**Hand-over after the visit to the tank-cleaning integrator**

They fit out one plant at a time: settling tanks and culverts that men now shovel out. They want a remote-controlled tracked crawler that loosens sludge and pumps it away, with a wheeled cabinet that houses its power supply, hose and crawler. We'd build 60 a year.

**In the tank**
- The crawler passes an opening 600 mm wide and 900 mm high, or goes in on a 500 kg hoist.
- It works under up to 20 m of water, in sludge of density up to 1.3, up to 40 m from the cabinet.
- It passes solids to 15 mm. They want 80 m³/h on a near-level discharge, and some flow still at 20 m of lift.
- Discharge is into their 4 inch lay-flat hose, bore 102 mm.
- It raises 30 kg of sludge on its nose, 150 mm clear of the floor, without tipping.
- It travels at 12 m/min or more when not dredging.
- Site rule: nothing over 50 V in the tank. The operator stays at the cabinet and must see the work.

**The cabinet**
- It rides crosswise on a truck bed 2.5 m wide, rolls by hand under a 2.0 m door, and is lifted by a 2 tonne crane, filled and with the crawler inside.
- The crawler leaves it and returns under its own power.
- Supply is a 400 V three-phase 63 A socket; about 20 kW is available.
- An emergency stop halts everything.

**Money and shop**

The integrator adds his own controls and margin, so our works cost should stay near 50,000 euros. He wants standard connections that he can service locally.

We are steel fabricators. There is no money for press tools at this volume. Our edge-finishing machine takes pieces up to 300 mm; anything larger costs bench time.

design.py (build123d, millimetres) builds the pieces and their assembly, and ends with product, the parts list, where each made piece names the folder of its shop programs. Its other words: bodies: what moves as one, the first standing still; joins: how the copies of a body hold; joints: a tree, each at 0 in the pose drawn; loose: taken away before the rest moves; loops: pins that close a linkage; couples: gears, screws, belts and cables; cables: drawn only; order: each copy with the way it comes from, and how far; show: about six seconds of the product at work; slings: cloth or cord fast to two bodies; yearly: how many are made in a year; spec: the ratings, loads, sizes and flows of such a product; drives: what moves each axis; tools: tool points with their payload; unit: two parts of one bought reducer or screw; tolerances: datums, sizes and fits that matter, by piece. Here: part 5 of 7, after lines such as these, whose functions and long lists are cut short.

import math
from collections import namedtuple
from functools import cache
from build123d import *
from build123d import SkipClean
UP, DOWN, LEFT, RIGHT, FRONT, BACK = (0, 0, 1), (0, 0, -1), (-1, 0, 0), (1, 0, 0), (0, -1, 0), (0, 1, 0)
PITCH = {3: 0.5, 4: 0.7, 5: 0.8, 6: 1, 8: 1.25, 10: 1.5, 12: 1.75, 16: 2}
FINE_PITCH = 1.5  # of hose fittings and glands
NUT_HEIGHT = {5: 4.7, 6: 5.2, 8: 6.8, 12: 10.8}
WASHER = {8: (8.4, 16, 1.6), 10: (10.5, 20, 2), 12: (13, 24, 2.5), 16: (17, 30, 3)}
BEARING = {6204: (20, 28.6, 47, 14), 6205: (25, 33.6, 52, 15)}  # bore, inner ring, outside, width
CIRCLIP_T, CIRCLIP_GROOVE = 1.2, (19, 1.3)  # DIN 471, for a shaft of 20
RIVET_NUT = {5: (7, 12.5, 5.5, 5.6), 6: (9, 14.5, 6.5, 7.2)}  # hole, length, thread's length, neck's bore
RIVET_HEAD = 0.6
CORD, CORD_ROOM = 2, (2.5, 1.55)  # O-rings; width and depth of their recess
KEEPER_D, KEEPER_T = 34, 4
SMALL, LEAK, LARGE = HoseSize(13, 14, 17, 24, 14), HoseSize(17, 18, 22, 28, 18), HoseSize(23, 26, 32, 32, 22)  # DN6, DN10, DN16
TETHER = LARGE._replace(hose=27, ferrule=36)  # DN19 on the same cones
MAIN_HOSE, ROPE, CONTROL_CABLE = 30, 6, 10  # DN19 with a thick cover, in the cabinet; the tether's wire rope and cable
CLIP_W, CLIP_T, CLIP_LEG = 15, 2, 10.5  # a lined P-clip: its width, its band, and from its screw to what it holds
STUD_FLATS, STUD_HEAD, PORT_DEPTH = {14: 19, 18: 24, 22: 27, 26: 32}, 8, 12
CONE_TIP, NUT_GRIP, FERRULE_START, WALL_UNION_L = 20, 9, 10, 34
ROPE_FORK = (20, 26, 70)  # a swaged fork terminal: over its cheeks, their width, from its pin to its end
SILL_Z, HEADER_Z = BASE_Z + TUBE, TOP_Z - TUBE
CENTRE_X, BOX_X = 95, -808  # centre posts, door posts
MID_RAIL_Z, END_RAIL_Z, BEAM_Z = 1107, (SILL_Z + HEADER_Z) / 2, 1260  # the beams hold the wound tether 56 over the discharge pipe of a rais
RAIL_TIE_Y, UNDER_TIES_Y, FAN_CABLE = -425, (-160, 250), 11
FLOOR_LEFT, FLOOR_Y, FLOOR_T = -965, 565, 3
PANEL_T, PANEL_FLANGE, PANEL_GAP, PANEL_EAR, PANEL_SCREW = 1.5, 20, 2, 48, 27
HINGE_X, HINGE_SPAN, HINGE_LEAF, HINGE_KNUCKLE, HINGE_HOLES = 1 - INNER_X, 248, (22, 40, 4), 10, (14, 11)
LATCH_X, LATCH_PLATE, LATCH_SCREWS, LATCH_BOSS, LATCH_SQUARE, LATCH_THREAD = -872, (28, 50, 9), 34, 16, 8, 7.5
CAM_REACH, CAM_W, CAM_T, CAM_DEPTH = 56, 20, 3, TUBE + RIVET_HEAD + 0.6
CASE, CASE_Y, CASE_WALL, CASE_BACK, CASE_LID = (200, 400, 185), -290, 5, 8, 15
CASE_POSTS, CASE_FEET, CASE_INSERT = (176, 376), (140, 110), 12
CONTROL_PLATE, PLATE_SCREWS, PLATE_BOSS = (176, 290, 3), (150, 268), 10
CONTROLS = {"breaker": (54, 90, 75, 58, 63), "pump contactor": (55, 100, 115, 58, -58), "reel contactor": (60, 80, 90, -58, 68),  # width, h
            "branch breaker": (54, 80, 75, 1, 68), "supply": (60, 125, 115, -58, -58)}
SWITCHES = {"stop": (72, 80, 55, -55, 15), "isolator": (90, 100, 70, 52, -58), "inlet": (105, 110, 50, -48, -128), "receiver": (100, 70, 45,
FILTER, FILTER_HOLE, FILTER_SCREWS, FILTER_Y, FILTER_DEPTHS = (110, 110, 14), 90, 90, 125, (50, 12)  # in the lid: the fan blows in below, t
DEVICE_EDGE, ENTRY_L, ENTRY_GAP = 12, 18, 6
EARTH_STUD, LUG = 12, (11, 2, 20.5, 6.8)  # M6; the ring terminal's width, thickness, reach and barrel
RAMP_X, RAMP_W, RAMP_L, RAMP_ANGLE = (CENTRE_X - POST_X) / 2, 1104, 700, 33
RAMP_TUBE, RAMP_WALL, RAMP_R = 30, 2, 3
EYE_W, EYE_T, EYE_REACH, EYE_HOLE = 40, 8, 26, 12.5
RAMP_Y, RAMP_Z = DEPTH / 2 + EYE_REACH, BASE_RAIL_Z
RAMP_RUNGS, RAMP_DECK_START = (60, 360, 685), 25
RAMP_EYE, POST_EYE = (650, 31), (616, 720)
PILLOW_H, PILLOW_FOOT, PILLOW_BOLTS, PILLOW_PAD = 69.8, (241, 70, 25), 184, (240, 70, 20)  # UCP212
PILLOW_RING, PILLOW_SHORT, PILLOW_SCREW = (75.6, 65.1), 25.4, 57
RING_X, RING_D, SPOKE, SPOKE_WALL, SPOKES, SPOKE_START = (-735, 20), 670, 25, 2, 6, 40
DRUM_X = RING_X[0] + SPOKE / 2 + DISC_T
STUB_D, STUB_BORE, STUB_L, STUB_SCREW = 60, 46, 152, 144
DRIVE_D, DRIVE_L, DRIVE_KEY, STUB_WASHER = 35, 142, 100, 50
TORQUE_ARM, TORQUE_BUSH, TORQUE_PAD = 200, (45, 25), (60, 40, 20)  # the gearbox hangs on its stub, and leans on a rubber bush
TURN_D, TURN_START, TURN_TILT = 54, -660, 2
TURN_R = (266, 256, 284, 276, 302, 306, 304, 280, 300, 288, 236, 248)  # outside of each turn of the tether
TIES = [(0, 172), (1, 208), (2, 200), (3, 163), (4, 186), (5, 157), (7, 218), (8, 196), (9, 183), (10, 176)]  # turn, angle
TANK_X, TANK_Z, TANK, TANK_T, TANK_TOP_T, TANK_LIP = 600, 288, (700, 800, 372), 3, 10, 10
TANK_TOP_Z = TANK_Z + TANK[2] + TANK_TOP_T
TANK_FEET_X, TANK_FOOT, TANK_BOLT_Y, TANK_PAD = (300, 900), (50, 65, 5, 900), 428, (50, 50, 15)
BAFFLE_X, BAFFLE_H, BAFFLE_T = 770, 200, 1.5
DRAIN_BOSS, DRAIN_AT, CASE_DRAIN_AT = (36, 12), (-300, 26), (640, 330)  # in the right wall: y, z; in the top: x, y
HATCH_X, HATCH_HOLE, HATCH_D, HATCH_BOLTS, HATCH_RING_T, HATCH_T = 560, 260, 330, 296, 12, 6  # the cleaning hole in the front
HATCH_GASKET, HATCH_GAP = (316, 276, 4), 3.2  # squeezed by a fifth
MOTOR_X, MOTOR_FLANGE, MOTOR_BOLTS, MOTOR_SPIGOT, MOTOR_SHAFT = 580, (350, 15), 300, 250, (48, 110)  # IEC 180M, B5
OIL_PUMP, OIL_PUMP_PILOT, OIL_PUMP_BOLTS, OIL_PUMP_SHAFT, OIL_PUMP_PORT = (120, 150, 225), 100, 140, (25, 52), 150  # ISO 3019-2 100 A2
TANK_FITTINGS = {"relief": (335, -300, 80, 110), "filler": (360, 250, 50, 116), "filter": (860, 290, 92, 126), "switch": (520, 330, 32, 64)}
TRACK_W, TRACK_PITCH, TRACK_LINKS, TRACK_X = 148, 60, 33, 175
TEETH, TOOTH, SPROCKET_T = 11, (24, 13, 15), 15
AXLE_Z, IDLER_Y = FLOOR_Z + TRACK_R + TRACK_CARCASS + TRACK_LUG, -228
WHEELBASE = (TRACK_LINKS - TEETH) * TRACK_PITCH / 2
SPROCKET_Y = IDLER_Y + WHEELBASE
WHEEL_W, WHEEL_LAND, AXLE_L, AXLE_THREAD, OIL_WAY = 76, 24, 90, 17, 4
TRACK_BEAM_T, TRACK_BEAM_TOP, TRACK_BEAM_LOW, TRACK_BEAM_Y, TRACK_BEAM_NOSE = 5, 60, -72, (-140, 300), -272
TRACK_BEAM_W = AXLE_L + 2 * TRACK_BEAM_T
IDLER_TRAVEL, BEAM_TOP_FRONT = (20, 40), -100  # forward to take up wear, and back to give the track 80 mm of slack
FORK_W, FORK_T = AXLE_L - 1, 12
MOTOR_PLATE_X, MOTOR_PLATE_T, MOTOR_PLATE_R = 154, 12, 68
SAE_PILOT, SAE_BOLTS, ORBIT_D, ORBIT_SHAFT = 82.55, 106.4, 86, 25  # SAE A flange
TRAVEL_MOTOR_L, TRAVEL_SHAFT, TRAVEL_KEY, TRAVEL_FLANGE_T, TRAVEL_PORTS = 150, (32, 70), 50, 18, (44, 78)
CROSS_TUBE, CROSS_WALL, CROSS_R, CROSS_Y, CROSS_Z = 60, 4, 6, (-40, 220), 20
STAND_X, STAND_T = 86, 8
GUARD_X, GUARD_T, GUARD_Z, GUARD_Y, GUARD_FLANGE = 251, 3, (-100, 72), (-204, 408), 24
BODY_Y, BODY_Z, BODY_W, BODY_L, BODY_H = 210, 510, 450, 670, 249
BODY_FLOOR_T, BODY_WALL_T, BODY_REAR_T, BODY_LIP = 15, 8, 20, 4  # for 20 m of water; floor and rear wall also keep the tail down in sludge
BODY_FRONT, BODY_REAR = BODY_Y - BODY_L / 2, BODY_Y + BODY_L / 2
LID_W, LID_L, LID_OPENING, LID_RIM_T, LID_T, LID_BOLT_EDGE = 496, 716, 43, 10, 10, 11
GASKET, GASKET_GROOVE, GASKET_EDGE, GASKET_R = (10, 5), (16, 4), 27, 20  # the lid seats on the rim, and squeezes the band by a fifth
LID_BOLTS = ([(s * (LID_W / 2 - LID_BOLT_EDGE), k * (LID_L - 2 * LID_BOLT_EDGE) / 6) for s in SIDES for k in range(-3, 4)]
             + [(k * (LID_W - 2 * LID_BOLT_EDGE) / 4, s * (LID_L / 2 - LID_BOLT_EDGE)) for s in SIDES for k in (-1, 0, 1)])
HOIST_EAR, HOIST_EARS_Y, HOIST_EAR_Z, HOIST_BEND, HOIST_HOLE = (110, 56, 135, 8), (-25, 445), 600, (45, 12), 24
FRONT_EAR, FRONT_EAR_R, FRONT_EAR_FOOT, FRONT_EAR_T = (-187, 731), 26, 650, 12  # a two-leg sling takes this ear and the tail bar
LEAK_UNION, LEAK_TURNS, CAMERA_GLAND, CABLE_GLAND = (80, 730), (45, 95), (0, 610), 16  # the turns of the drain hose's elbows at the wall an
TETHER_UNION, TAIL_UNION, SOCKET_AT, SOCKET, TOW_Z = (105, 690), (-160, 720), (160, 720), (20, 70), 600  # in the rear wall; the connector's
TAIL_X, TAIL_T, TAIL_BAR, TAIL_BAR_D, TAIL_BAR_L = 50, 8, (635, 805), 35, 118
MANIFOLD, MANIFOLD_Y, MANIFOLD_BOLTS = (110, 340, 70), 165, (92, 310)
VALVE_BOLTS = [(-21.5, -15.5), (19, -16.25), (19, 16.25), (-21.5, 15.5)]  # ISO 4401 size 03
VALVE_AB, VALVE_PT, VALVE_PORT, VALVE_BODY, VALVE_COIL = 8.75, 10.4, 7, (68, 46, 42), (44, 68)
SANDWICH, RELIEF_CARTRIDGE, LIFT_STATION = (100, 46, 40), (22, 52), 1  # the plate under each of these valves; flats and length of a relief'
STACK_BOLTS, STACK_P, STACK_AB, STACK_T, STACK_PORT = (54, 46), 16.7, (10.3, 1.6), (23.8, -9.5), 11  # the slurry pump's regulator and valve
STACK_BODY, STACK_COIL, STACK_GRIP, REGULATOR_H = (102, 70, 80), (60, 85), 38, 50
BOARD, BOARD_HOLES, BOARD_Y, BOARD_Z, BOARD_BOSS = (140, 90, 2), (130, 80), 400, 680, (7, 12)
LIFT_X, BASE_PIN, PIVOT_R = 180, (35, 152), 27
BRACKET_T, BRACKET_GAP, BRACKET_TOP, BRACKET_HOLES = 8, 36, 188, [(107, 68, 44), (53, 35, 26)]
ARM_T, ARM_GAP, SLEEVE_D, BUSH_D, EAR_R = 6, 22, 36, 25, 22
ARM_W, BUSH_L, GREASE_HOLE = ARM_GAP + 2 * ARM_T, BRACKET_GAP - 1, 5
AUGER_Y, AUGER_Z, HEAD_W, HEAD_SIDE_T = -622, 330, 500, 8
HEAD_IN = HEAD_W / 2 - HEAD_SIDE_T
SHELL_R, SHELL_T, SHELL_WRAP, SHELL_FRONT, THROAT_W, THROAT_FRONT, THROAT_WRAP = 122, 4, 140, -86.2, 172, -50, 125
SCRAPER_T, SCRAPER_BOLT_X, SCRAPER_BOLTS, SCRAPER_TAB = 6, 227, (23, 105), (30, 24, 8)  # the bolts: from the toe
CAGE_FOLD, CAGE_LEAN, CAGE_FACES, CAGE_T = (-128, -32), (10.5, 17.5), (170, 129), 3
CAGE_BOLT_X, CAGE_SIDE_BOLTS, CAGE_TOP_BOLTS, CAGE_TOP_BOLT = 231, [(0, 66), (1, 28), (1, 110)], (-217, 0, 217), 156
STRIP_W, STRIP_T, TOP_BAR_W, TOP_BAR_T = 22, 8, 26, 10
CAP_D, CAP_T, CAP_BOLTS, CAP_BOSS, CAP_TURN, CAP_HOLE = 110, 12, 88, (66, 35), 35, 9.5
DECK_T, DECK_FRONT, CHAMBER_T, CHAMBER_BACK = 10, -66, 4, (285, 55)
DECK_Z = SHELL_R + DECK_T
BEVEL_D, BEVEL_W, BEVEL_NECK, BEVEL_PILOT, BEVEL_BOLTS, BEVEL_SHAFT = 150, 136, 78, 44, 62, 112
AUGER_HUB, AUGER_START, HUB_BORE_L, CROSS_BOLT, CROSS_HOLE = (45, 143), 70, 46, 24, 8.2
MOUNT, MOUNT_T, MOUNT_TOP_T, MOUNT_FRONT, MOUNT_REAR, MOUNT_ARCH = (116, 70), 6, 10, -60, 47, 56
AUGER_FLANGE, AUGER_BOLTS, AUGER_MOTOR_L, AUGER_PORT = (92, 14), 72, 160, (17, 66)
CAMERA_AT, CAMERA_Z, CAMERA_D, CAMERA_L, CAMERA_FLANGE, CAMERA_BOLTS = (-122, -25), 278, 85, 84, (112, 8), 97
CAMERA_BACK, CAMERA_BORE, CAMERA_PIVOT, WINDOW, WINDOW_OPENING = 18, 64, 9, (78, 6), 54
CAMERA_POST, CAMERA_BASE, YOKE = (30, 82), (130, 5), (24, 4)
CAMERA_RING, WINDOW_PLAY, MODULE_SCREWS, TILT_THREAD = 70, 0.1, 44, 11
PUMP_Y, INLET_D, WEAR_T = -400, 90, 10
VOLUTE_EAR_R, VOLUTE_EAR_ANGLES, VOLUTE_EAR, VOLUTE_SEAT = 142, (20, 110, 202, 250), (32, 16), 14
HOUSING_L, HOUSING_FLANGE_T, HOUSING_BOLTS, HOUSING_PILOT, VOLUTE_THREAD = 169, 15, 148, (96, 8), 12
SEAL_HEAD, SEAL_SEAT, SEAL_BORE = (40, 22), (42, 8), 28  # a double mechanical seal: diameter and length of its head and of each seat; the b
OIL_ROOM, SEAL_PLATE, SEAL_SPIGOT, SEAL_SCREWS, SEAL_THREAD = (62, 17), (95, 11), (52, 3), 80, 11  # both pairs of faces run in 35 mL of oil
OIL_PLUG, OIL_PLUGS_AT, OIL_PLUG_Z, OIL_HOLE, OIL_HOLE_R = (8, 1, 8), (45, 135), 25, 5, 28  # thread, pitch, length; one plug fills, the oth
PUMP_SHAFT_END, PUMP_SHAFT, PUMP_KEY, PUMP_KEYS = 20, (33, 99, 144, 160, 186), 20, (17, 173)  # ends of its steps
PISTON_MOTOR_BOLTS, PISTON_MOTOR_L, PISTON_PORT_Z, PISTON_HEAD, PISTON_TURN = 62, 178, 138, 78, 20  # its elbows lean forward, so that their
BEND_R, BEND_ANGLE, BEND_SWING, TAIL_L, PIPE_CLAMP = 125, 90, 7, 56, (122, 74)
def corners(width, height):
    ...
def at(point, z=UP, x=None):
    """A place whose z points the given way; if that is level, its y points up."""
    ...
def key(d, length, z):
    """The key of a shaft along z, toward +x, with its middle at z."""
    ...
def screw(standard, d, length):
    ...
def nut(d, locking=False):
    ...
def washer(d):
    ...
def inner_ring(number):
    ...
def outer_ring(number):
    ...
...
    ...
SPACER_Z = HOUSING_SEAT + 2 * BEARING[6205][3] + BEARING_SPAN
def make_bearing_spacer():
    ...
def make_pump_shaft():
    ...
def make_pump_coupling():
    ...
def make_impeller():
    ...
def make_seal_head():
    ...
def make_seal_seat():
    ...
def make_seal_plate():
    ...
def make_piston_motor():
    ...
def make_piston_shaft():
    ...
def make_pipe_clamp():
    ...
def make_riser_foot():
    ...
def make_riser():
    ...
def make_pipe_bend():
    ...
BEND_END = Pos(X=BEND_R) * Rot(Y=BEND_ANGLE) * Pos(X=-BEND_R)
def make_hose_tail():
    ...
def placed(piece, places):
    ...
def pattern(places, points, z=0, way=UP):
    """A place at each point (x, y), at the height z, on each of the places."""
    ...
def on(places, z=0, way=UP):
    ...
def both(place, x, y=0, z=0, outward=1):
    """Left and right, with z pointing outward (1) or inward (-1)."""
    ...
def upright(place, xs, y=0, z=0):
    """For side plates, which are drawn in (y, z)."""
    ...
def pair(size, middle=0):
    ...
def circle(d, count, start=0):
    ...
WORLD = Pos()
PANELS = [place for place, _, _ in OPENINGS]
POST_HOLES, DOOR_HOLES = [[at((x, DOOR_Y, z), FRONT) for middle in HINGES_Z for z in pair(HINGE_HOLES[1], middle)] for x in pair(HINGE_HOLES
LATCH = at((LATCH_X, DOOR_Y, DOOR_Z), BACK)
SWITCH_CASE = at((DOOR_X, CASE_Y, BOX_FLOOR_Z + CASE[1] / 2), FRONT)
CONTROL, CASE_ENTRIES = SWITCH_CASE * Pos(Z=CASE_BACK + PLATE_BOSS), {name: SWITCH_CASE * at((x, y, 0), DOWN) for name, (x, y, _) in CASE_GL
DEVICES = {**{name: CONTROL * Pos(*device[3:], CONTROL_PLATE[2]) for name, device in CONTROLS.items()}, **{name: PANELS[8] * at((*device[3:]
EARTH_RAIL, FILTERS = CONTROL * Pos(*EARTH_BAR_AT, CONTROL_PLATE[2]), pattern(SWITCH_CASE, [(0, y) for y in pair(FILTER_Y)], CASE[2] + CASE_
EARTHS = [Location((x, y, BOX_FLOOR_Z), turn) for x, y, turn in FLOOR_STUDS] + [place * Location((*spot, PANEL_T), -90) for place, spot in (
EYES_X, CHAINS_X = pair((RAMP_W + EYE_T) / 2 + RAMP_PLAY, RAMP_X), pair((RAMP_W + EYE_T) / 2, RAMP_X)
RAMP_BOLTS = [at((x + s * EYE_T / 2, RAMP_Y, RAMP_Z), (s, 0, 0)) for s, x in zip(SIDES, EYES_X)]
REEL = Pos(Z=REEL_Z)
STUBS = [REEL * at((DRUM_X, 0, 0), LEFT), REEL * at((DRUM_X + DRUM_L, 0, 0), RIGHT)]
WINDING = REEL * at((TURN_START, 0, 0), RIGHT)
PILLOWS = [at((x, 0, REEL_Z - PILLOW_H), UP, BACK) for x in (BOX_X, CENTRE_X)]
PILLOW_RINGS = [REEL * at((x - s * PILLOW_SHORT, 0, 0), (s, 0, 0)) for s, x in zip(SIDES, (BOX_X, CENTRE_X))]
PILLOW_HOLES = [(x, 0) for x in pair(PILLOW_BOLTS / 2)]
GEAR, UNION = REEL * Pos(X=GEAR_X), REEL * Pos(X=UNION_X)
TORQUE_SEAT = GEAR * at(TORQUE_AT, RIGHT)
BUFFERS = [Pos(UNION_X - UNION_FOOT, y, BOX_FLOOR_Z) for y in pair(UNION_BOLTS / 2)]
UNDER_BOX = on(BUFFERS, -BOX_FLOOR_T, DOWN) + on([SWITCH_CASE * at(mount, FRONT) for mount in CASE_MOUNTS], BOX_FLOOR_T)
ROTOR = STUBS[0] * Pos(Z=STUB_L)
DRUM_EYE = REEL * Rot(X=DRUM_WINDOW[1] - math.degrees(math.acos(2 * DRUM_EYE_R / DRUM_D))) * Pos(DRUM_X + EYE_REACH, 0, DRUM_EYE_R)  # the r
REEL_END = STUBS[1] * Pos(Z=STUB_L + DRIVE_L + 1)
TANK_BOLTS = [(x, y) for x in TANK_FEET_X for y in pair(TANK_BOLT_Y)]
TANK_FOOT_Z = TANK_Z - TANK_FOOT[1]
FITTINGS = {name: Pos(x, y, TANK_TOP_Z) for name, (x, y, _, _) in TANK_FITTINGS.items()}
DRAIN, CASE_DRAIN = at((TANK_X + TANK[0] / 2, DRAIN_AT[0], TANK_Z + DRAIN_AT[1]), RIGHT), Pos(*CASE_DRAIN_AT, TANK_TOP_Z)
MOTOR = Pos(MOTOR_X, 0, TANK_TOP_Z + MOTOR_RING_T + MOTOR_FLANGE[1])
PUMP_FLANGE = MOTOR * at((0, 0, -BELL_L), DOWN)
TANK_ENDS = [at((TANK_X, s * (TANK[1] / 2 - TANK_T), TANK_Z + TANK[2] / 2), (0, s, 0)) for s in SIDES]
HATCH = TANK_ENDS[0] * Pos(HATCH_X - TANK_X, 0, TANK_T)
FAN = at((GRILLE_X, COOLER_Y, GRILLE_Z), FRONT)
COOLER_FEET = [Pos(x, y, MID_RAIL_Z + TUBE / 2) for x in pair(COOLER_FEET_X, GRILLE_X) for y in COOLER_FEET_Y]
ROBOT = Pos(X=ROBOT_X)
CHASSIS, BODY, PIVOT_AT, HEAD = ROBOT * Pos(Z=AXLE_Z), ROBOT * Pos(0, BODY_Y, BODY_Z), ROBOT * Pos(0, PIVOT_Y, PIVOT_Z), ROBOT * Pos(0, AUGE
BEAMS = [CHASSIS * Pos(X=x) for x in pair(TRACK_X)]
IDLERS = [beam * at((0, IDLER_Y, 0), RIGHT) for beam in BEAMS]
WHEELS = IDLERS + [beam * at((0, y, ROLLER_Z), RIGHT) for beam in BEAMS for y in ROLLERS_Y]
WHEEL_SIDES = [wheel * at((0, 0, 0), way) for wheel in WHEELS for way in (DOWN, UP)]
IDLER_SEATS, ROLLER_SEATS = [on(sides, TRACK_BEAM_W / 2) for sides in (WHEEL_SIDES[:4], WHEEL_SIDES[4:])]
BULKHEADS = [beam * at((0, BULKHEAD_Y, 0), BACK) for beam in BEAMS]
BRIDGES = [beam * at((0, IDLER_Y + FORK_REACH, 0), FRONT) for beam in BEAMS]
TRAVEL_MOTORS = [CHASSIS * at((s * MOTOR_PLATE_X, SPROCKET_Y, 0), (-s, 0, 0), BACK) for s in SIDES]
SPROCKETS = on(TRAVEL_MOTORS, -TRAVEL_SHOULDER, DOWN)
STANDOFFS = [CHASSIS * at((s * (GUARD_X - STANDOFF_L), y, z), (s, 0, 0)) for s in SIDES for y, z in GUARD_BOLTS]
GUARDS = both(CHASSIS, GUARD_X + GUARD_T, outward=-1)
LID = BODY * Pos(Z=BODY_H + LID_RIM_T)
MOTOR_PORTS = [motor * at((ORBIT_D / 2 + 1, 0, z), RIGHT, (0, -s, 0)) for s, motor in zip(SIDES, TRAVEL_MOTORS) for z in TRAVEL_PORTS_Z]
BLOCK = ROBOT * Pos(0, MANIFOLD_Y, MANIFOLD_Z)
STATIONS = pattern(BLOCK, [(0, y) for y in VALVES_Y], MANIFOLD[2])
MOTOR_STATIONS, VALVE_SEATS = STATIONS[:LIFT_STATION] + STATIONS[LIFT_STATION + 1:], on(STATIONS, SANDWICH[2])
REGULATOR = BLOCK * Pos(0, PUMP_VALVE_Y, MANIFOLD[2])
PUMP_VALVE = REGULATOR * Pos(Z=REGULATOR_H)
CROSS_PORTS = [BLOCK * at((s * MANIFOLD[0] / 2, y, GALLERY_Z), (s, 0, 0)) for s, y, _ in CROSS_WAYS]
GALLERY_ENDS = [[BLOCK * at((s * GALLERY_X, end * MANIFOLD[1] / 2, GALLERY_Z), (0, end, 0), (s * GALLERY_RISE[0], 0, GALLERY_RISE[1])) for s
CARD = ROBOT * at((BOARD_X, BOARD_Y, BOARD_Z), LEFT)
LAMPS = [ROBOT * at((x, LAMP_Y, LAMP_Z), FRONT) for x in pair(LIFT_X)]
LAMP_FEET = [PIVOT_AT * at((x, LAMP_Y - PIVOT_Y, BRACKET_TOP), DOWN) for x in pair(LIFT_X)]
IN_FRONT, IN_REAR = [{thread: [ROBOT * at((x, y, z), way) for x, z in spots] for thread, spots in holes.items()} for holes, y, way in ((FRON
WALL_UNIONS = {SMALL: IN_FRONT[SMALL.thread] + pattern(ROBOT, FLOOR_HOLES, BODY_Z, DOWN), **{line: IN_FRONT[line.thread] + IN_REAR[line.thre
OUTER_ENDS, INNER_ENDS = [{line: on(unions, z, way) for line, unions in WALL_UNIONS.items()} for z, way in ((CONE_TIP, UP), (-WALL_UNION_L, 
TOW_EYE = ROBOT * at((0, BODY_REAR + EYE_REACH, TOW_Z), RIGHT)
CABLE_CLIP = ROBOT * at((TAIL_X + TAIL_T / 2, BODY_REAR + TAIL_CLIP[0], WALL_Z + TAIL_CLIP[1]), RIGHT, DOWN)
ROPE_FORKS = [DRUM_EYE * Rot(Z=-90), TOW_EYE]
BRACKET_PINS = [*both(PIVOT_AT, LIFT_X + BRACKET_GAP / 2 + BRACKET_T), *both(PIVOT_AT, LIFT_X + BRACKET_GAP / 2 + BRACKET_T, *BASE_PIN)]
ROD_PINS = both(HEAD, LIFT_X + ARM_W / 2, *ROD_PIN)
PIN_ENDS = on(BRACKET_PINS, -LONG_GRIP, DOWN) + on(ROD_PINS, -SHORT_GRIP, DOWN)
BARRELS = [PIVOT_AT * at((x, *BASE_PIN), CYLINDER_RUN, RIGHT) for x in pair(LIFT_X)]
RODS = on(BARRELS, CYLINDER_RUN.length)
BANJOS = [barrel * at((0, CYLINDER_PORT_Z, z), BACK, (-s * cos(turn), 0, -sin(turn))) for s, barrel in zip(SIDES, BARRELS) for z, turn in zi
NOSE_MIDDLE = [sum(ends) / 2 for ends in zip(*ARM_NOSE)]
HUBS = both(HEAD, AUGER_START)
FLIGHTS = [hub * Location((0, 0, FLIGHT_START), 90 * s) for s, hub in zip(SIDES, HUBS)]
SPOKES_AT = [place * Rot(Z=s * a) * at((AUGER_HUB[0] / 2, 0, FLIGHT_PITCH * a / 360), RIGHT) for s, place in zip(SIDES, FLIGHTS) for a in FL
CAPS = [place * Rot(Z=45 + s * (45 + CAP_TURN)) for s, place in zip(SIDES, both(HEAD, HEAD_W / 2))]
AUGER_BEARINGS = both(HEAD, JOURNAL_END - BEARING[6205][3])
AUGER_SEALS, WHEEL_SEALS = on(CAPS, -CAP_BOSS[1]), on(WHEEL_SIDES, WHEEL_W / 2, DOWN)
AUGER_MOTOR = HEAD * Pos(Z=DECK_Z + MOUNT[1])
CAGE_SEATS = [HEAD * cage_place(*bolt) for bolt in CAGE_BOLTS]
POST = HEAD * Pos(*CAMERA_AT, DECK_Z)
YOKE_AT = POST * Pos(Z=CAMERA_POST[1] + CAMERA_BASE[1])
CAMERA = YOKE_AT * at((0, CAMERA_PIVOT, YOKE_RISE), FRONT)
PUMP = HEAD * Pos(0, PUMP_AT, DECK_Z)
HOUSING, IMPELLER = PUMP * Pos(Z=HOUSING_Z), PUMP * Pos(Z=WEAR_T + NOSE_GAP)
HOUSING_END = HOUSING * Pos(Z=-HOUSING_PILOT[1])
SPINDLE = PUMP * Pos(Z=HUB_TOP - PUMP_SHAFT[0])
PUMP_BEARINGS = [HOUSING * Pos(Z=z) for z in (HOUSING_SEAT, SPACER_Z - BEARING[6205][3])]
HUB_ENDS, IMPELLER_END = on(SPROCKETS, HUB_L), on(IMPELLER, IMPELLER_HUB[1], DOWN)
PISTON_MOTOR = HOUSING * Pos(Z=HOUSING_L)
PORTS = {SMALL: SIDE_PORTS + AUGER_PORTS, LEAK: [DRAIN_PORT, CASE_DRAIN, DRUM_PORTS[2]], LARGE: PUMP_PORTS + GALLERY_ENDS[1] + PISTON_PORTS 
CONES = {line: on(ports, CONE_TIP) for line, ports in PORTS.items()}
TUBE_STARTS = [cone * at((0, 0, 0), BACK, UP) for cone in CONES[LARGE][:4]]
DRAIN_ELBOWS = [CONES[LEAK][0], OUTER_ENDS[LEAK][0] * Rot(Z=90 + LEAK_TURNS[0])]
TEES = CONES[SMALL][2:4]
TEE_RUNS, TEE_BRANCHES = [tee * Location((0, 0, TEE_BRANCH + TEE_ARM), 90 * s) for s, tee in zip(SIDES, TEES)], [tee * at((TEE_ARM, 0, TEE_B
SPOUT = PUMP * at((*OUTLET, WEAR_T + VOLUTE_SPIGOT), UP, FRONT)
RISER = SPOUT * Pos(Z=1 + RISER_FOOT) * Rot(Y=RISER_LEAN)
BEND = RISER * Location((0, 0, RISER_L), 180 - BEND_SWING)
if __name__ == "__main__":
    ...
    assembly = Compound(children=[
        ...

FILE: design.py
        *placed(screw("ISO7380", 5, 16), on(POST_HOLES, HINGE_LEAF[2])),  # Post screw
        *placed(screw("ISO7380", 5, 12), on(DOOR_HOLES, HINGE_LEAF[2])),  # Hinge screw
        *placed(nut(5, True), on(DOOR_HOLES, -PANEL_T, DOWN)),  # Hinge nut
        LATCH * make_latch_body(),  # Latch body-1
        LATCH * make_latch_handle(),  # Latch handle-1
        LATCH * Pos(Z=CAM_DEPTH) * make_latch_cam(),  # Latch cam-1
        *placed(screw("ISO7380", 5, 8), pattern(LATCH, [(0, y) for y in pair(LATCH_SCREWS / 2)], PANEL_T)),  # Latch screw
        LATCH * Pos(Z=CAM_DEPTH + CAM_T) * screw("ISO7380", 5, 10),  # Cam screw, thread lock-1

        SWITCH_CASE * make_switch_case(),  # Switch case-1
        SWITCH_CASE * Pos(Z=CASE[2]) * make_case_lid(),  # Case lid-1
        FILTERS[0] * make_filter(FILTER_DEPTHS[0]),  # Filter fan-1
        FILTERS[1] * make_filter(FILTER_DEPTHS[1]),  # Outlet filter-1
        *placed(screw("ISO7380", 5, 12), pattern(FILTERS, corners(FILTER_SCREWS, FILTER_SCREWS), -CASE_WALL, DOWN)),  # Filter screw
        *placed(screw("ISO4762", 6, 30), pattern(SWITCH_CASE, corners(*CASE_POSTS), CASE[2] + CASE_LID)),  # Case screw
        *placed(make_gland(32), [CASE_ENTRIES[name] for name in ("mains", "pump")]),  # Large gland
        *placed(make_gland(20), [CASE_ENTRIES[name] for name in ("reel", "fan", "control")]),  # Medium gland
        CONTROL * make_control_plate(),  # Control plate-1
        *placed(screw("ISO7380", 6, 12), pattern(CONTROL, corners(*PLATE_SCREWS), CONTROL_PLATE[2])),  # Plate screw
        DEVICES["breaker"] * make_device("breaker"),  # Breaker-1
        DEVICES["pump contactor"] * make_device("pump contactor"),  # Pump contactor-1
        DEVICES["reel contactor"] * make_device("reel contactor"),  # Reel contactor-1
        DEVICES["branch breaker"] * make_device("branch breaker"),  # Branch breaker-1
        DEVICES["supply"] * make_device("supply"),  # Power supply-1
        EARTH_RAIL * make_earth_bar(),  # Earth bar-1
        *placed(screw("ISO7380", 5, 10), pattern(CONTROL, EARTH_BAR_HOLES, 0, DOWN)),  # Earth bar screw
        DEVICES["receiver"] * make_device("receiver"),  # Radio receiver-1
        DEVICES["monitor"] * make_device("monitor"),  # Monitor-1
        DEVICES["stop"] * make_device("stop"),  # Stop button-1
        DEVICES["isolator"] * make_device("isolator"),  # Isolator-1
        DEVICES["inlet"] * make_device("inlet"),  # Mains inlet-1
        *placed(screw("ISO7380", 5, 10), pattern(CONTROL, [p for device in CONTROLS.values() for p in device_screws(device)], 0, DOWN) + pattern(PANELS[8], [p for device in SWITCHES.values() for p in device_screws(device)], PANEL_T)),  # Device screw
        *placed(make_earth_stud(), EARTHS),  # Earth stud
        *placed(washer(8), EARTHS),  # Earth washer
        *placed(make_earth_lug(), on(EARTHS, WASHER[8][2])),  # Earth lug
        *placed(nut(6, True), [stud * Location((0, 0, WASHER[8][2] + LUG[1]), 30) for stud in EARTHS]),  # Earth nut
        *placed(make_rail_tie(), [at((CENTRE_X, RAIL_TIE_Y, BEAM_Z), BACK)] + [at((CENTRE_X, y, BEAM_Z), BACK, RIGHT) for y in UNDER_TIES_Y]),  # Rail tie

        *placed(make_ramp_side(), [RAMP * at((x, -RAMP_TUBE / 2, 0), BACK) for x in pair((RAMP_W - RAMP_TUBE) / 2)]),  # Ramp side
        *placed(make_ramp_rung(), [RAMP * at((RAMP_TUBE - RAMP_W / 2, y, 0), RIGHT) for y in RAMP_RUNGS]),  # Ramp rung
        RAMP * Pos(0, (RAMP_DECK_START + RAMP_L) / 2, RAMP_TUBE / 2) * make_ramp_deck(),  # Ramp deck-1
        *placed(make_ramp_eye(), upright(WORLD, EYES_X, RAMP_Y, RAMP_Z) + upright(WORLD, CHAINS_X, *POST_EYE) + [RAMP * at((x - RAMP_X, *RAMP_EYE), RIGHT, UP) for x in CHAINS_X]),  # Ramp eye
        *placed(make_ramp_sleeve(), on(RAMP_BOLTS, -EYE_T, DOWN)),  # Ramp sleeve
        *placed(screw("ISO4017", 12, 60), RAMP_BOLTS),  # Ramp bolt
        *placed(washer(12), on(RAMP_BOLTS, -EYE_T - RAMP_SLEEVE_L, DOWN)),  # Ramp washer
        *placed(nut(12, True), on(RAMP_BOLTS, -EYE_T - RAMP_SLEEVE_L - WASHER[12][2], DOWN)),  # Ramp nut
        *placed(make_ramp_chain(), [at((x, *POST_EYE), CHAIN_RUN, RIGHT) for x in CHAINS_X]),  # Ramp chain

        *placed(make_reel_ring(), upright(REEL, RING_X)),  # Reel ring
        *placed(make_reel_spoke(), [REEL * Pos(X=x) * Rot(X=360 * k / SPOKES) * Pos(Z=SPOKE_START) for x in RING_X for k in range(SPOKES)]),  # Reel spoke
        *placed(make_reel_disc(), STUBS),  # Reel disc
        REEL * at((DRUM_X, 0, 0), RIGHT) * make_reel_drum(),  # Reel drum-1
        STUBS[0] * make_hollow_stub(),  # Hollow stub-1
        STUBS[1] * make_drive_stub(),  # Drive stub-1
        STUBS[1] * key(DRIVE_D, DRIVE_KEY, STUB_L + DRIVE_L / 2),  # Reel key-1
        WINDING * make_tether(),  # Tether-1
        *placed(make_ramp_eye(), [DRUM_EYE, TOW_EYE]),  # Rope eye
        *placed(make_rope_fork(), ROPE_FORKS),  # Rope fork
        *placed(screw("ISO4017", 12, 40), on(ROPE_FORKS, ROPE_FORK[0] / 2)),  # Rope bolt
        *placed(nut(12, True), on(ROPE_FORKS, -ROPE_FORK[0] / 2, DOWN)),  # Rope nut
        *placed(make_tether_tie(), [WINDING * ASLANT * Rot(Z=a) * Pos(TURN_R[k] - TURN_SECTION, 0, (k + 0.5) * TURN_D) * Rot(X=90) for k, a in TIES]),  # Tether tie
        *placed(make_pillow_pad(), on(PILLOWS, -PILLOW_PAD[2])),  # Pillow pad
        *placed(make_pillow_housing(), PILLOWS),  # Pillow block
        *placed(make_pillow_ring(), PILLOW_RINGS),  # Pillow ring
        *placed(screw("ISO4026", 10, 10), [ring * at((0, STUB_D / 2 + 10, PILLOW_SCREW), BACK) for ring in PILLOW_RINGS]),  # Ring screw
        *placed(washer(16), pattern(PILLOWS, PILLOW_HOLES, PILLOW_FOOT[2])),  # Pillow washer
        *placed(screw("ISO4017", 16, 45), pattern(PILLOWS, PILLOW_HOLES, PILLOW_FOOT[2] + WASHER[16][2])),  # Pillow bolt
        TORQUE_SEAT * Pos(Z=-TORQUE_PAD[2]) * make_torque_pad(),  # Torque pad-1
        GEAR * make_reel_gear_case(),  # Reel gear motor-1
        STUBS[1] * Pos(Z=STUB_L) * make_reel_gear_output(),  # Reel gear output-1
        *placed(make_stub_washer(), HUB_ENDS + [REEL_END]),  # Stub washer
        TORQUE_SEAT * Pos(Z=TORQUE_BUSH[1]) * washer(16),  # Gear washer-1
        TORQUE_SEAT * Pos(Z=TORQUE_BUSH[1] + WASHER[16][2]) * screw("ISO4017", 16, 45),  # Gear bolt-1
        UNION * make_union_stator(),  # Rotary union-1
        ROTOR * make_union_rotor(),  # Union rotor-1
        *placed(make_buffer_foot(), BUFFERS),  # Buffer foot
        *placed(make_buffer_rubber(), BUFFERS),  # Buffer rubber
        *placed(make_buffer_top(), BUFFERS),  # Buffer top

        *placed(washer(8), UNDER_BOX),  # Floor washer
        *placed(screw("ISO4017", 8, 12), on(UNDER_BOX[:2], WASHER[8][2])),  # Union bolt
        *placed(screw("ISO4017", 8, 14), on(UNDER_BOX[2:], WASHER[8][2])),  # Case bolt
        *placed(screw("ISO4026", 6, 8), [STUBS[0] * Rot(Z=a) * at((STUB_BORE / 2 - 0.03 + 8, 0, STUB_SCREW), RIGHT) for a in (0, 90)]),  # Union screw, thread lock

        Pos(TANK_X, 0, TANK_Z) * make_tank_shell(),  # Tank shell-1
        TANK_ENDS[0] * make_tank_front(),  # Tank front-1
        TANK_ENDS[1] * make_tank_end(),  # Tank end-1
        HATCH * make_hatch_ring(),  # Hatch ring-1
        HATCH * Pos(Z=HATCH_RING_T + (HATCH_GAP - HATCH_GASKET[2]) / 2) * make_hatch_gasket(),  # Hatch gasket-1
        HATCH * Pos(Z=HATCH_RING_T + HATCH_GAP) * make_hatch_cover(),  # Hatch cover-1
        *placed(screw("ISO4017", 8, 20), pattern(HATCH, circle(HATCH_BOLTS, 8), HATCH_RING_T + HATCH_GAP + HATCH_T)),  # Hatch bolt
        at((BAFFLE_X, 0, TANK_Z + TANK_T), RIGHT) * make_tank_baffle(),  # Tank baffle-1
        Pos(TANK_X, 0, TANK_Z + TANK[2]) * make_tank_top(),  # Tank top-1
        Pos(MOTOR_X, 0, TANK_TOP_Z) * make_motor_ring(),  # Motor ring-1
        DRAIN * make_drain_boss(),  # Drain boss-1
        DRAIN * Pos(Z=DRAIN_BOSS[1]) * port_stud(LARGE.port),  # Drain plug-1
        *placed(make_tank_foot(), [at((x - (TANK_FOOT[0] + TANK_FOOT[2]) / 2, 0, TANK_FOOT_Z), FRONT) for x in TANK_FEET_X]),  # Tank foot
        *placed(make_tank_pad(), pattern(WORLD, TANK_BOLTS, SILL_Z + FLOOR_T)),  # Tank pad
        *placed(washer(10), pattern(WORLD, TANK_BOLTS, TANK_FOOT_Z + TANK_FOOT[2])),  # Tank washer
        *placed(screw("ISO4017", 10, 20), pattern(WORLD, TANK_BOLTS, TANK_FOOT_Z + TANK_FOOT[2] + WASHER[10][2])),  # Tank bolt
        MOTOR * make_main_motor(),  # Main motor-1
        MOTOR * make_main_motor_shaft(),  # Main motor shaft-1
        MOTOR * make_bell_housing(),  # Bell housing-1
        MOTOR * Pos(Z=-MOTOR_SHAFT[1]) * make_jaw_coupling(),  # Jaw coupling-1
        PUMP_FLANGE * make_oil_pump(),  # Oil pump-1
        PUMP_FLANGE * make_oil_pump_shaft(),  # Oil pump shaft-1
        *placed(screw("ISO4017", 12, 30), pattern(PUMP_FLANGE, [(x, 0) for x in pair(OIL_PUMP_BOLTS / 2)], 16)),  # Oil pump bolt
        *placed(washer(16), pattern(MOTOR, circle(MOTOR_BOLTS, 4, 45), MOTOR_FLANGE[1])),  # Motor washer
        *placed(screw("ISO4017", 16, 50), pattern(MOTOR, circle(MOTOR_BOLTS, 4, 45), MOTOR_FLANGE[1] + WASHER[16][2])),  # Motor bolt
        FITTINGS["relief"] * make_relief_block(),  # Relief block-1
        FITTINGS["filler"] * make_filler_cap(),  # Filler cap-1
        FITTINGS["filter"] * make_return_filter(),  # Return filter-1
        FITTINGS["switch"] * make_tank_switch(),  # Tank switch-1
        *placed(screw("ISO4017", 8, 16), [FITTINGS[name] * Pos(x, 0, 8) for name, fitting in TANK_FITTINGS.items() for x in pair(fitting[3] / 2)]),  # Fitting bolt
        FAN * make_cooler_shroud(),  # Cooler shroud-1
        FAN * make_cooler_core(),  # Cooler core-1
        FAN * make_fan_guard(),  # Fan motor-1
        FAN * make_fan_rotor(),  # Fan rotor-1
        *placed(rivet_nut(6), COOLER_FEET),  # Cooler rivet nut
        *placed(screw("ISO4017", 6, 20), on(COOLER_FEET, RIVET_HEAD + 3)),  # Cooler bolt

        *placed(make_inner_beam_side(), upright(CHASSIS, pair(TRACK_X - (AXLE_L + TRACK_BEAM_T) / 2))),  # Inner beam side
        *placed(make_outer_beam_side(), upright(CHASSIS, pair(TRACK_X + (AXLE_L + TRACK_BEAM_T) / 2))),  # Outer beam side
        *placed(make_beam_top(), pattern(BEAMS, [(0, (BEAM_TOP_FRONT + TRACK_BEAM_Y[1]) / 2)], TRACK_BEAM_TOP - TRACK_BEAM_T)),  # Beam top
        *placed(make_beam_end(), [beam * at((0, TRACK_BEAM_Y[1], (TRACK_BEAM_TOP + TRACK_BEAM_LOW) / 2), BACK) for beam in BEAMS]),  # Beam end
        *placed(make_bulkhead(), BULKHEADS),  # Bulkhead
        *placed(make_motor_plate(), upright(CHASSIS, (-MOTOR_PLATE_X - MOTOR_PLATE_T, MOTOR_PLATE_X), SPROCKET_Y)),  # Motor plate
        *placed(make_cross_tube(), [CHASSIS * at((TRACK_BEAM_W / 2 - TRACK_X, y, CROSS_Z), RIGHT) for y in CROSS_Y]),  # Cross tube
        *placed(make_body_stand(), upright(CHASSIS, pair(STAND_X))),  # Body stand
        *placed(make_guard_standoff(), STANDOFFS),  # Guard standoff
        *placed(make_idler(), IDLERS),  # Idler
        *placed(make_roller(), WHEELS[2:]),  # Roller
        *placed(make_wheel_axle(), WHEELS),  # Wheel axle
        *placed(inner_ring(6204), on(WHEEL_SIDES, WHEEL_LAND / 2)),  # Wheel inner ring
        *placed(outer_ring(6204), on(WHEEL_SIDES, WHEEL_LAND / 2)),  # Wheel outer ring
        *placed(make_circlip(), on(WHEEL_SIDES, CIRCLIP_Z + (CIRCLIP_GROOVE[1] - CIRCLIP_T) / 2)),  # Wheel circlip
        *placed(mud_seal(6204), WHEEL_SEALS),  # Wheel seal
        *placed(seal_sleeve(6204), WHEEL_SEALS),  # Wheel seal sleeve
        *placed(washer(10), IDLER_SEATS),  # Idler washer
        *placed(screw("ISO4017", 10, 20), on(IDLER_SEATS, WASHER[10][2]) + ROLLER_SEATS),  # Axle bolt, thread lock
        *placed(make_fork_leg(), [leg for beam in BEAMS for leg in upright(beam, pair((FORK_W - TRACK_BEAM_T) / 2), IDLER_Y)]),  # Fork leg
        *placed(make_fork_bridge(), BRIDGES),  # Fork bridge
        *placed(screw("ISO4017", 12, 110), on(BRIDGES, FORK_T)),  # Tension bolt, thread lock
        *placed(nut(12), on(BULKHEADS, -NUT_HEIGHT[12], DOWN) + on(BULKHEADS, 0, DOWN)),  # Tension nut
        *placed(make_travel_motor(), TRAVEL_MOTORS),  # Travel motor
        *placed(make_travel_shaft(), TRAVEL_MOTORS),  # Travel shaft
        *placed(screw("ISO4762", 12, 30), pattern(TRAVEL_MOTORS, [(0, y) for y in pair(SAE_BOLTS / 2)], TRAVEL_FLANGE_T)),  # Travel motor screw
        *placed(make_sprocket_hub(), SPROCKETS),  # Sprocket hub
        *placed(make_sprocket(), upright(CHASSIS, pair(TRACK_X, -SPROCKET_T / 2), SPROCKET_Y)),  # Sprocket
        *placed(make_track(), [beam * Pos(Y=IDLER_Y + WHEELBASE / 2) for beam in BEAMS]),  # Track
        GUARDS[0] * make_left_guard(),  # Left guard-1
        GUARDS[1] * make_right_guard(),  # Right guard-1
        *placed(screw("ISO7380", 8, 12), on(STANDOFFS, STANDOFF_L + GUARD_T)),  # Guard screw, thread lock

        BODY * make_body_floor(),  # Body floor-1
        *placed(make_body_side(), both(ROBOT, BODY_W / 2, BODY_Y, WALL_Z, -1)),  # Body side
        ROBOT * at((0, BODY_FRONT + BODY_WALL_T, WALL_Z), FRONT) * make_body_front(),  # Body front-1
        ROBOT * at((0, BODY_REAR, WALL_Z), FRONT) * make_body_rear(),  # Body rear-1
        BODY * Pos(Z=BODY_H) * make_lid_rim(),  # Lid rim-1
        LID * Pos(Z=-(GASKET_GROOVE[1] + GASKET[1]) / 2) * make_lid_gasket(),  # Lid gasket-1
        LID * make_lid(),  # Lid-1
        *placed(screw("ISO4017", 6, 20), pattern(LID, LID_BOLTS, LID_T)),  # Lid bolt
        *placed(make_hoist_ear(), [place for y in HOIST_EARS_Y for place in both(ROBOT, BODY_W / 2, y, HOIST_EAR_Z)]),  # Hoist ear
        ROBOT * at((0, *FRONT_EAR), RIGHT) * make_front_ear(),  # Front ear-1
        *placed(make_tail_cheek(), upright(ROBOT, pair(TAIL_X), BODY_REAR, WALL_Z)),  # Tail cheek
        ROBOT * at((0, *TAIL_BAR), RIGHT) * make_tail_bar(),  # Tail bar-1
        *placed(make_gland(CABLE_GLAND), IN_FRONT[CABLE_GLAND] + on(CAMERA, 0, DOWN)),  # Small gland
        IN_REAR[SOCKET[0]][0] * make_tether_connector(),  # Tether connector-1
        CABLE_CLIP * make_clip(CONTROL_CABLE),  # Cable clip-1
        CABLE_CLIP * Pos(Z=CLIP_T) * screw("ISO4762", 6, 10),  # Clip screw, thread lock-1
        BLOCK * make_manifold(),  # Manifold-1
        *placed(screw("ISO4762", 8, 80), pattern(BLOCK, corners(*MANIFOLD_BOLTS), MANIFOLD[2])),  # Manifold screw
        REGULATOR * make_flow_regulator(),  # Flow regulator-1
        PUMP_VALVE * make_pump_valve(),  # Pump valve-1
        *placed(screw("ISO4762", 6, 100), pattern(PUMP_VALVE, corners(*STACK_BOLTS), STACK_GRIP)),  # Stack screw
        *placed(make_relief_plate(), MOTOR_STATIONS),  # Relief plate
        STATIONS[LIFT_STATION] * make_check_plate(),  # Check plate-1
        *placed(make_valve(), on(MOTOR_STATIONS, SANDWICH[2])),  # Valve
        VALVE_SEATS[LIFT_STATION] * make_valve(),  # Lift valve-1
        *placed(screw("ISO4762", 5, 90), pattern(VALVE_SEATS, VALVE_BOLTS, VALVE_BODY[2])),  # Valve screw
        *placed(port_stud(LARGE.port), GALLERY_ENDS[0]),  # Gallery plug
        *placed(port_stud(SMALL.port), CROSS_PORTS),  # Cross plug
        *placed(make_pump_tube(), TUBE_STARTS[:2]),  # Pump tube
        *placed(make_gallery_tube(), TUBE_STARTS[2:]),  # Gallery tube
        *placed(make_tube_nut(), CONES[LARGE][:4] + INNER_ENDS[LARGE]),  # Tube nut
        *placed(make_adaptor(SMALL), PORTS[SMALL]),  # Small adaptor
        *placed(make_adaptor(LEAK), PORTS[LEAK]),  # Leak adaptor
        *placed(make_adaptor(LARGE), PORTS[LARGE]),  # Large adaptor
        *placed(make_wall_union(SMALL), WALL_UNIONS[SMALL]),  # Small wall union
        *placed(make_wall_union(LEAK), WALL_UNIONS[LEAK]),  # Leak wall union
        *placed(make_wall_union(LARGE), WALL_UNIONS[LARGE]),  # Large wall union
        *placed(make_hose_end(SMALL), OUTER_ENDS[SMALL] + INNER_ENDS[SMALL] + TEE_BRANCHES + CONES[SMALL][4:]),  # Small hose end
        *placed(make_hose_end(LEAK), OUTER_ENDS[LEAK][1:] + INNER_ENDS[LEAK] + CONES[LEAK][1:2]),  # Leak hose end
        *placed(make_hose_end(LARGE), OUTER_ENDS[LARGE][:2]),  # Large hose end
        *placed(make_hose_end(TETHER), OUTER_ENDS[LARGE][2:]),  # Tether hose end
        *placed(make_hose_elbow(LARGE), CONES[LARGE][4:6]),  # Large hose elbow
        *placed(make_hose_elbow(SMALL), CONES[SMALL][:2] + TEE_RUNS),  # Small hose elbow
        *placed(make_hose_tee(), TEES),  # Hose tee
        *placed(make_hose_elbow(LEAK), DRAIN_ELBOWS),  # Drain elbow
        *placed(make_hose_elbow(TETHER, DRUM_ELBOW), CONES[LARGE][6:]),  # Drum elbow
        CONES[LEAK][2] * make_hose_elbow(LEAK, DRUM_ELBOW),  # Drum leak elbow-1
        *placed(make_banjo(), BANJOS + MOTOR_PORTS),  # Banjo
        *placed(make_board_boss(), pattern(CARD, corners(*BOARD_HOLES), 0, DOWN)),  # Board boss
        CARD * make_valve_board(),  # Valve board-1
        *placed(screw("ISO4762", 3, 8), pattern(CARD, corners(*BOARD_HOLES), BOARD[2])),  # Board screw
        *placed(make_lamp_seat(), on(LAMP_FEET, 0, DOWN)),  # Lamp seat
        *placed(make_lamp(), LAMPS),  # Lamp
        *placed(make_lamp_glass(), LAMPS),  # Lamp glass
        *placed(washer(8), LAMP_FEET),  # Lamp washer
        *placed(nut(8, True), on(LAMP_FEET, WASHER[8][2])),  # Lamp nut

        *placed(make_hinge_bracket(), upright(PIVOT_AT, [x for side in pair(LIFT_X) for x in pair((BRACKET_GAP + BRACKET_T) / 2, side)])),  # Hinge bracket
        *placed(make_pin_boss(), [place for x in pair(LIFT_X) for place in both(PIVOT_AT * Pos(X=x), BRACKET_GAP / 2, *BASE_PIN, -1)]),  # Pin boss
        *placed(make_bracket_pin(), BRACKET_PINS),  # Bracket pin
        *placed(make_rod_pin(), ROD_PINS),  # Rod pin
        *placed(make_keeper_washer(), PIN_ENDS + IMPELLER_END),  # Keeper washer
        *placed(screw("ISO4017", 8, 16), on(PIN_ENDS + IMPELLER_END + HUB_ENDS + [REEL_END], KEEPER_T)),  # Keeper screw, thread lock
        *placed(make_cylinder_barrel(), BARRELS),  # Cylinder barrel
        *placed(make_cylinder_rod(), RODS),  # Cylinder rod
        *placed(make_rod_eye(), RODS),  # Rod eye

        *placed(make_head_side(), upright(HEAD, pair((HEAD_W - HEAD_SIDE_T) / 2))),  # Head side
        HEAD * make_head_shell(),  # Head shell-1
        *placed(make_heel_cover(), [HEAD * Pos(X=x) for x in pair(HEAD_IN - HEEL_W / 2)]),  # Heel cover
        *placed(make_scraper_tab(), on([HEAD * seat for seat in SCRAPER_SEATS], -SCRAPER_T - SCRAPER_TAB[2])),  # Scraper tab
        HEAD * make_scraper(),  # Scraper-1
        *placed(screw("ISO10642", 8, 14), [HEAD * seat for seat in SCRAPER_SEATS]),  # Scraper screw, thread lock
        HEAD * Pos(Z=SHELL_R) * make_head_deck(),  # Head deck-1
        *placed(make_chamber_side(), upright(HEAD, pair((THROAT_W + CHAMBER_T) / 2))),  # Chamber side
        HEAD * make_chamber_floor(),  # Chamber floor-1
        *placed(make_arm_plate(), upright(HEAD, [x for side in pair(LIFT_X) for x in pair((ARM_GAP + ARM_T) / 2, side)])),  # Arm plate
        *placed(make_arm_nose(), [HEAD * at((x, *NOSE_MIDDLE), Vector(RIGHT).cross(NOSE_RUN), RIGHT) for x in pair(LIFT_X)]),  # Arm nose
        *placed(make_pivot_sleeve(), upright(PIVOT_AT, pair(LIFT_X, -ARM_W / 2))),  # Pivot sleeve
        *placed(make_pivot_bush(), upright(PIVOT_AT, pair(LIFT_X, -BUSH_L / 2))),  # Pivot bush
        *placed(make_grease_nipple(), [PIVOT_AT * at((x, -SLEEVE_D / 2, 0), FRONT) for x in pair(LIFT_X)]),  # Grease nipple
        *placed(make_angled_nipple(), [cap * NIPPLE_SEAT for cap in CAPS]),  # Angled nipple
        *placed(make_mount_cheek(), upright(HEAD, pair((MOUNT[0] - MOUNT_T) / 2), 0, DECK_Z)),  # Mount cheek
        HEAD * at((0, MOUNT_FRONT + MOUNT_T, DECK_Z), FRONT) * make_mount_front(),  # Mount front-1
        HEAD * Pos(Z=DECK_Z + MOUNT_H) * make_mount_top(),  # Mount top-1
        *placed(make_cage_strip(), [HEAD * Pos(X=x) for x in pair(CAGE_BOLT_X)]),  # Cage strip
        HEAD * cage_place(0, 0, CAGE_TOP_BOLT, CAGE_T + TOP_BAR_T) * make_cage_bar(),  # Cage bar-1
        HEAD * make_cage(),  # Cage-1
        *placed(washer(8), CAGE_SEATS),  # Cage washer
        *placed(screw("ISO4017", 8, 14), on(CAGE_SEATS, WASHER[8][2])),  # Cage bolt, thread lock

        HEAD * make_bevel_case(),  # Bevel gearbox-1
        HEAD * make_bevel_input(),  # Bevel input-1
        HEAD * at((0, 0, 0), RIGHT) * make_bevel_output(),  # Bevel output-1
        *placed(screw("ISO4762", 8, 20), pattern(HEAD, circle(BEVEL_BOLTS, 4, 45), DECK_Z)),  # Gearbox screw, thread lock
        HEAD * Pos(Z=AUGER_COUPLING_Z) * make_auger_coupling(),  # Auger coupling-1
        AUGER_MOTOR * make_auger_motor(),  # Auger motor-1
        AUGER_MOTOR * make_auger_shaft(),  # Auger motor shaft-1
        *placed(screw("ISO4762", 8, 25), pattern(AUGER_MOTOR, corners(AUGER_BOLTS, AUGER_BOLTS), AUGER_FLANGE[1])),  # Auger motor screw
        *placed(make_auger_hub(), HUBS),  # Auger hub
        FLIGHTS[0] * make_left_flight(),  # Left flight-1
        FLIGHTS[1] * make_right_flight(),  # Right flight-1
        *placed(make_flight_spoke(), SPOKES_AT),  # Flight spoke
        *placed(screw("ISO4762", 8, 55), [hub * at((AUGER_HUB[0] / 2, 0, CROSS_BOLT), RIGHT) for hub in HUBS]),  # Cross bolt
        *placed(nut(8, True), [hub * at((-AUGER_HUB[0] / 2, 0, CROSS_BOLT), LEFT) for hub in HUBS]),  # Cross nut
        *placed(make_bearing_cap(), CAPS),  # Bearing cap
        *placed(inner_ring(6205), AUGER_BEARINGS + PUMP_BEARINGS),  # Shaft inner ring
        *placed(outer_ring(6205), AUGER_BEARINGS + PUMP_BEARINGS),  # Shaft outer ring
        *placed(mud_seal(6205), AUGER_SEALS),  # Auger seal
        *placed(seal_sleeve(6205), AUGER_SEALS),  # Auger seal sleeve
        *placed(screw("ISO4017", 8, 20), pattern(CAPS, circle(CAP_BOLTS, 4), CAP_T)),  # Cap bolt, thread lock

        POST * make_camera_post(),  # Camera post-1
        POST * Pos(Z=CAMERA_POST[1]) * make_camera_base(),  # Camera base-1
        YOKE_AT * make_camera_yoke(),  # Camera yoke-1
        YOKE_AT * Pos(Z=YOKE[1]) * screw("ISO4762", 10, 20),  # Yoke screw, thread lock-1
        CAMERA * make_camera_housing(),  # Camera housing-1
        *placed(screw("ISO4762", 6, 12), both(CAMERA, CAMERA_D / 2 + YOKE[1], 0, CAMERA_PIVOT)),  # Tilt screw, thread lock
        CAMERA * Pos(Z=CAMERA_BACK) * make_camera_module(),  # Camera module-1
        *placed(screw("ISO4762", 4, 8), pattern(CAMERA, [(0, y) for y in pair(MODULE_SCREWS / 2)], CAMERA_BACK + 3)),  # Module screw
        CAMERA * Pos(Z=(WINDOW_Z + GROOVE_Z) / 2) * o_ring(CAMERA_RING),  # Window seal-1
        CAMERA * Pos(Z=WINDOW_Z) * make_camera_window(),  # Camera window-1
        CAMERA * Pos(Z=CAMERA_L) * make_camera_bezel(),  # Camera bezel-1

        *placed(screw("ISO4762", 5, 16), pattern(CAMERA, circle(CAMERA_BOLTS, 6, 30), CAMERA_L + CAMERA_FLANGE[1])),  # Bezel screw

        PUMP * make_wear_plate(),  # Wear plate-1
        PUMP * Pos(Z=WEAR_T) * make_volute(),  # Volute-1
        *placed(screw("ISO4762", 10, 35), pattern(PUMP, VOLUTE_EARS, WEAR_T + VOLUTE_SEAT)),  # Volute screw
        HOUSING * Pos(Z=-CORD_ROOM[1] / 2) * o_ring(HOUSING_PILOT[0]),  # Volute seal-1
        HOUSING * make_bearing_housing(),  # Bearing housing-1
        HOUSING * ring_seat() * make_pump_ring(),  # Pump ring-1
        *placed(screw("ISO4762", 8, 25), pattern(HOUSING, circle(HOUSING_BOLTS, 4), HOUSING_FLANGE_T) + pattern(PISTON_MOTOR, corners(PISTON_MOTOR_BOLTS, PISTON_MOTOR_BOLTS), 12)),  # Pump screw
        SPINDLE * make_pump_shaft(),  # Pump shaft-1
        *placed(key(PUMP_SHAFT_END, PUMP_KEY, 0), [SPINDLE * Pos(Z=z) for z in PUMP_KEYS]),  # Pump key
        IMPELLER * make_impeller(),  # Impeller-1
        HOUSING_END * make_seal_head(),  # Seal head-1
        *placed(make_seal_seat(), [HOUSING_END * Pos(Z=z) for z in (SEAL_HEAD[1], -SEAL_SEAT[1])]),  # Seal seat
        HOUSING_END * Pos(Z=CORD_ROOM[1] / 2) * o_ring(OIL_ROOM[0]),  # Oil room seal-1
        HOUSING_END * make_seal_plate(),  # Seal plate-1
        *placed(screw("ISO10642", 5, 20), pattern(HOUSING_END, circle(SEAL_SCREWS, 4), -SEAL_PLATE[1], DOWN)),  # Seal screw, thread lock
        *placed(screw("DIN906", OIL_PLUG[0], OIL_PLUG[2]), [HOUSING * seat * Pos(Z=-1) for seat in PLUG_SEATS]),  # Oil plug
        HOUSING * Pos(Z=SPACER_Z) * make_bearing_spacer(),  # Bearing spacer-1
        SPINDLE * Pos(Z=PUMP_SHAFT[3]) * make_pump_coupling(),  # Pump coupling-1
        PISTON_MOTOR * Pos(Z=-CORD_ROOM[1] / 2) * o_ring(BEARING[6205][2]),  # Motor seal-1
        PISTON_MOTOR * make_piston_motor(),  # Pump motor-1
        PISTON_MOTOR * make_piston_shaft(),  # Pump motor shaft-1
        SPOUT * Pos(Z=-PIPE_CLAMP[1] / 2) * Rot(Z=50) * make_pipe_clamp(),  # Pipe clamp-1
        SPOUT * Pos(Z=1) * make_riser_foot(),  # Riser foot-1
        RISER * make_riser(),  # Riser-1
        BEND * make_pipe_bend(),  # Pipe bend-1
        BEND * BEND_END * make_hose_tail(),  # Hose tail-1
    ])


# ======== Product

def copies(name, first, last=None):
    """Name-1 to Name-first, or Name-first to Name-last."""
    return [f"{name}-{k}" for k in (range(first, last + 1) if last else range(1, first + 1))]


def flat(items):
    return [one for item in items for one in (flat(item) if isinstance(item, list) else [item])]


def made(material, finish, names):
    return {name: {"folder": name.lower().replace(" ", "_"), "material": material, "finish": finish} for name in names.split(", ")}


def standard(size, names, finish="stainless steel"):
    return {name: {"bought": size, "finish": finish} for name in names.split("; ")}


def unit(name, *parts):
    """A bought unit. Each part: its piece, grams, material, finish and threads."""
    return {piece: {"bought": name, "grams": grams, "material": material, "finish": finish, **({"threads": flat(threads)} if threads else {})} for piece, grams, material, finish, *threads in parts}


def threads(d, mouths, way, depth, pitch=None, male=False):
    return [{"male": male, "d": d, "pitch": pitch or PITCH[d], "from": list(mouth), "to": list(Vector(mouth) + Vector(way) * depth)} for mouth in mouths]


def stud(d, length=PORT_DEPTH - 2, pitch=FINE_PITCH):
    return threads(d, [(0, 0, 0)], DOWN, length, pitch, True)


def rivet_thread(d):
    _, length, thread, _ = RIVET_NUT[d]
    return threads(d, [(0, 0, RIVET_HEAD - length + thread)], DOWN, thread)


def device(name):
    h = {**CONTROLS, **SWITCHES}[name][1]
    return threads(5, [(0, y, 0) for y in pair(h / 2 - DEVICE_EDGE)], UP, 10)


def fitting(name, piece, grams, *more):
    return unit(name, (piece, grams, STEEL, ZINC, *more))


def cone(line, start=STUD_HEAD, end=CONE_TIP):
    return threads(line.thread, [(0, 0, start)], UP, end - start, FINE_PITCH, True)


def swivel(line):
    return threads(line.thread, [(0, 0, -NUT_GRIP)], UP, NUT_GRIP, FINE_PITCH)
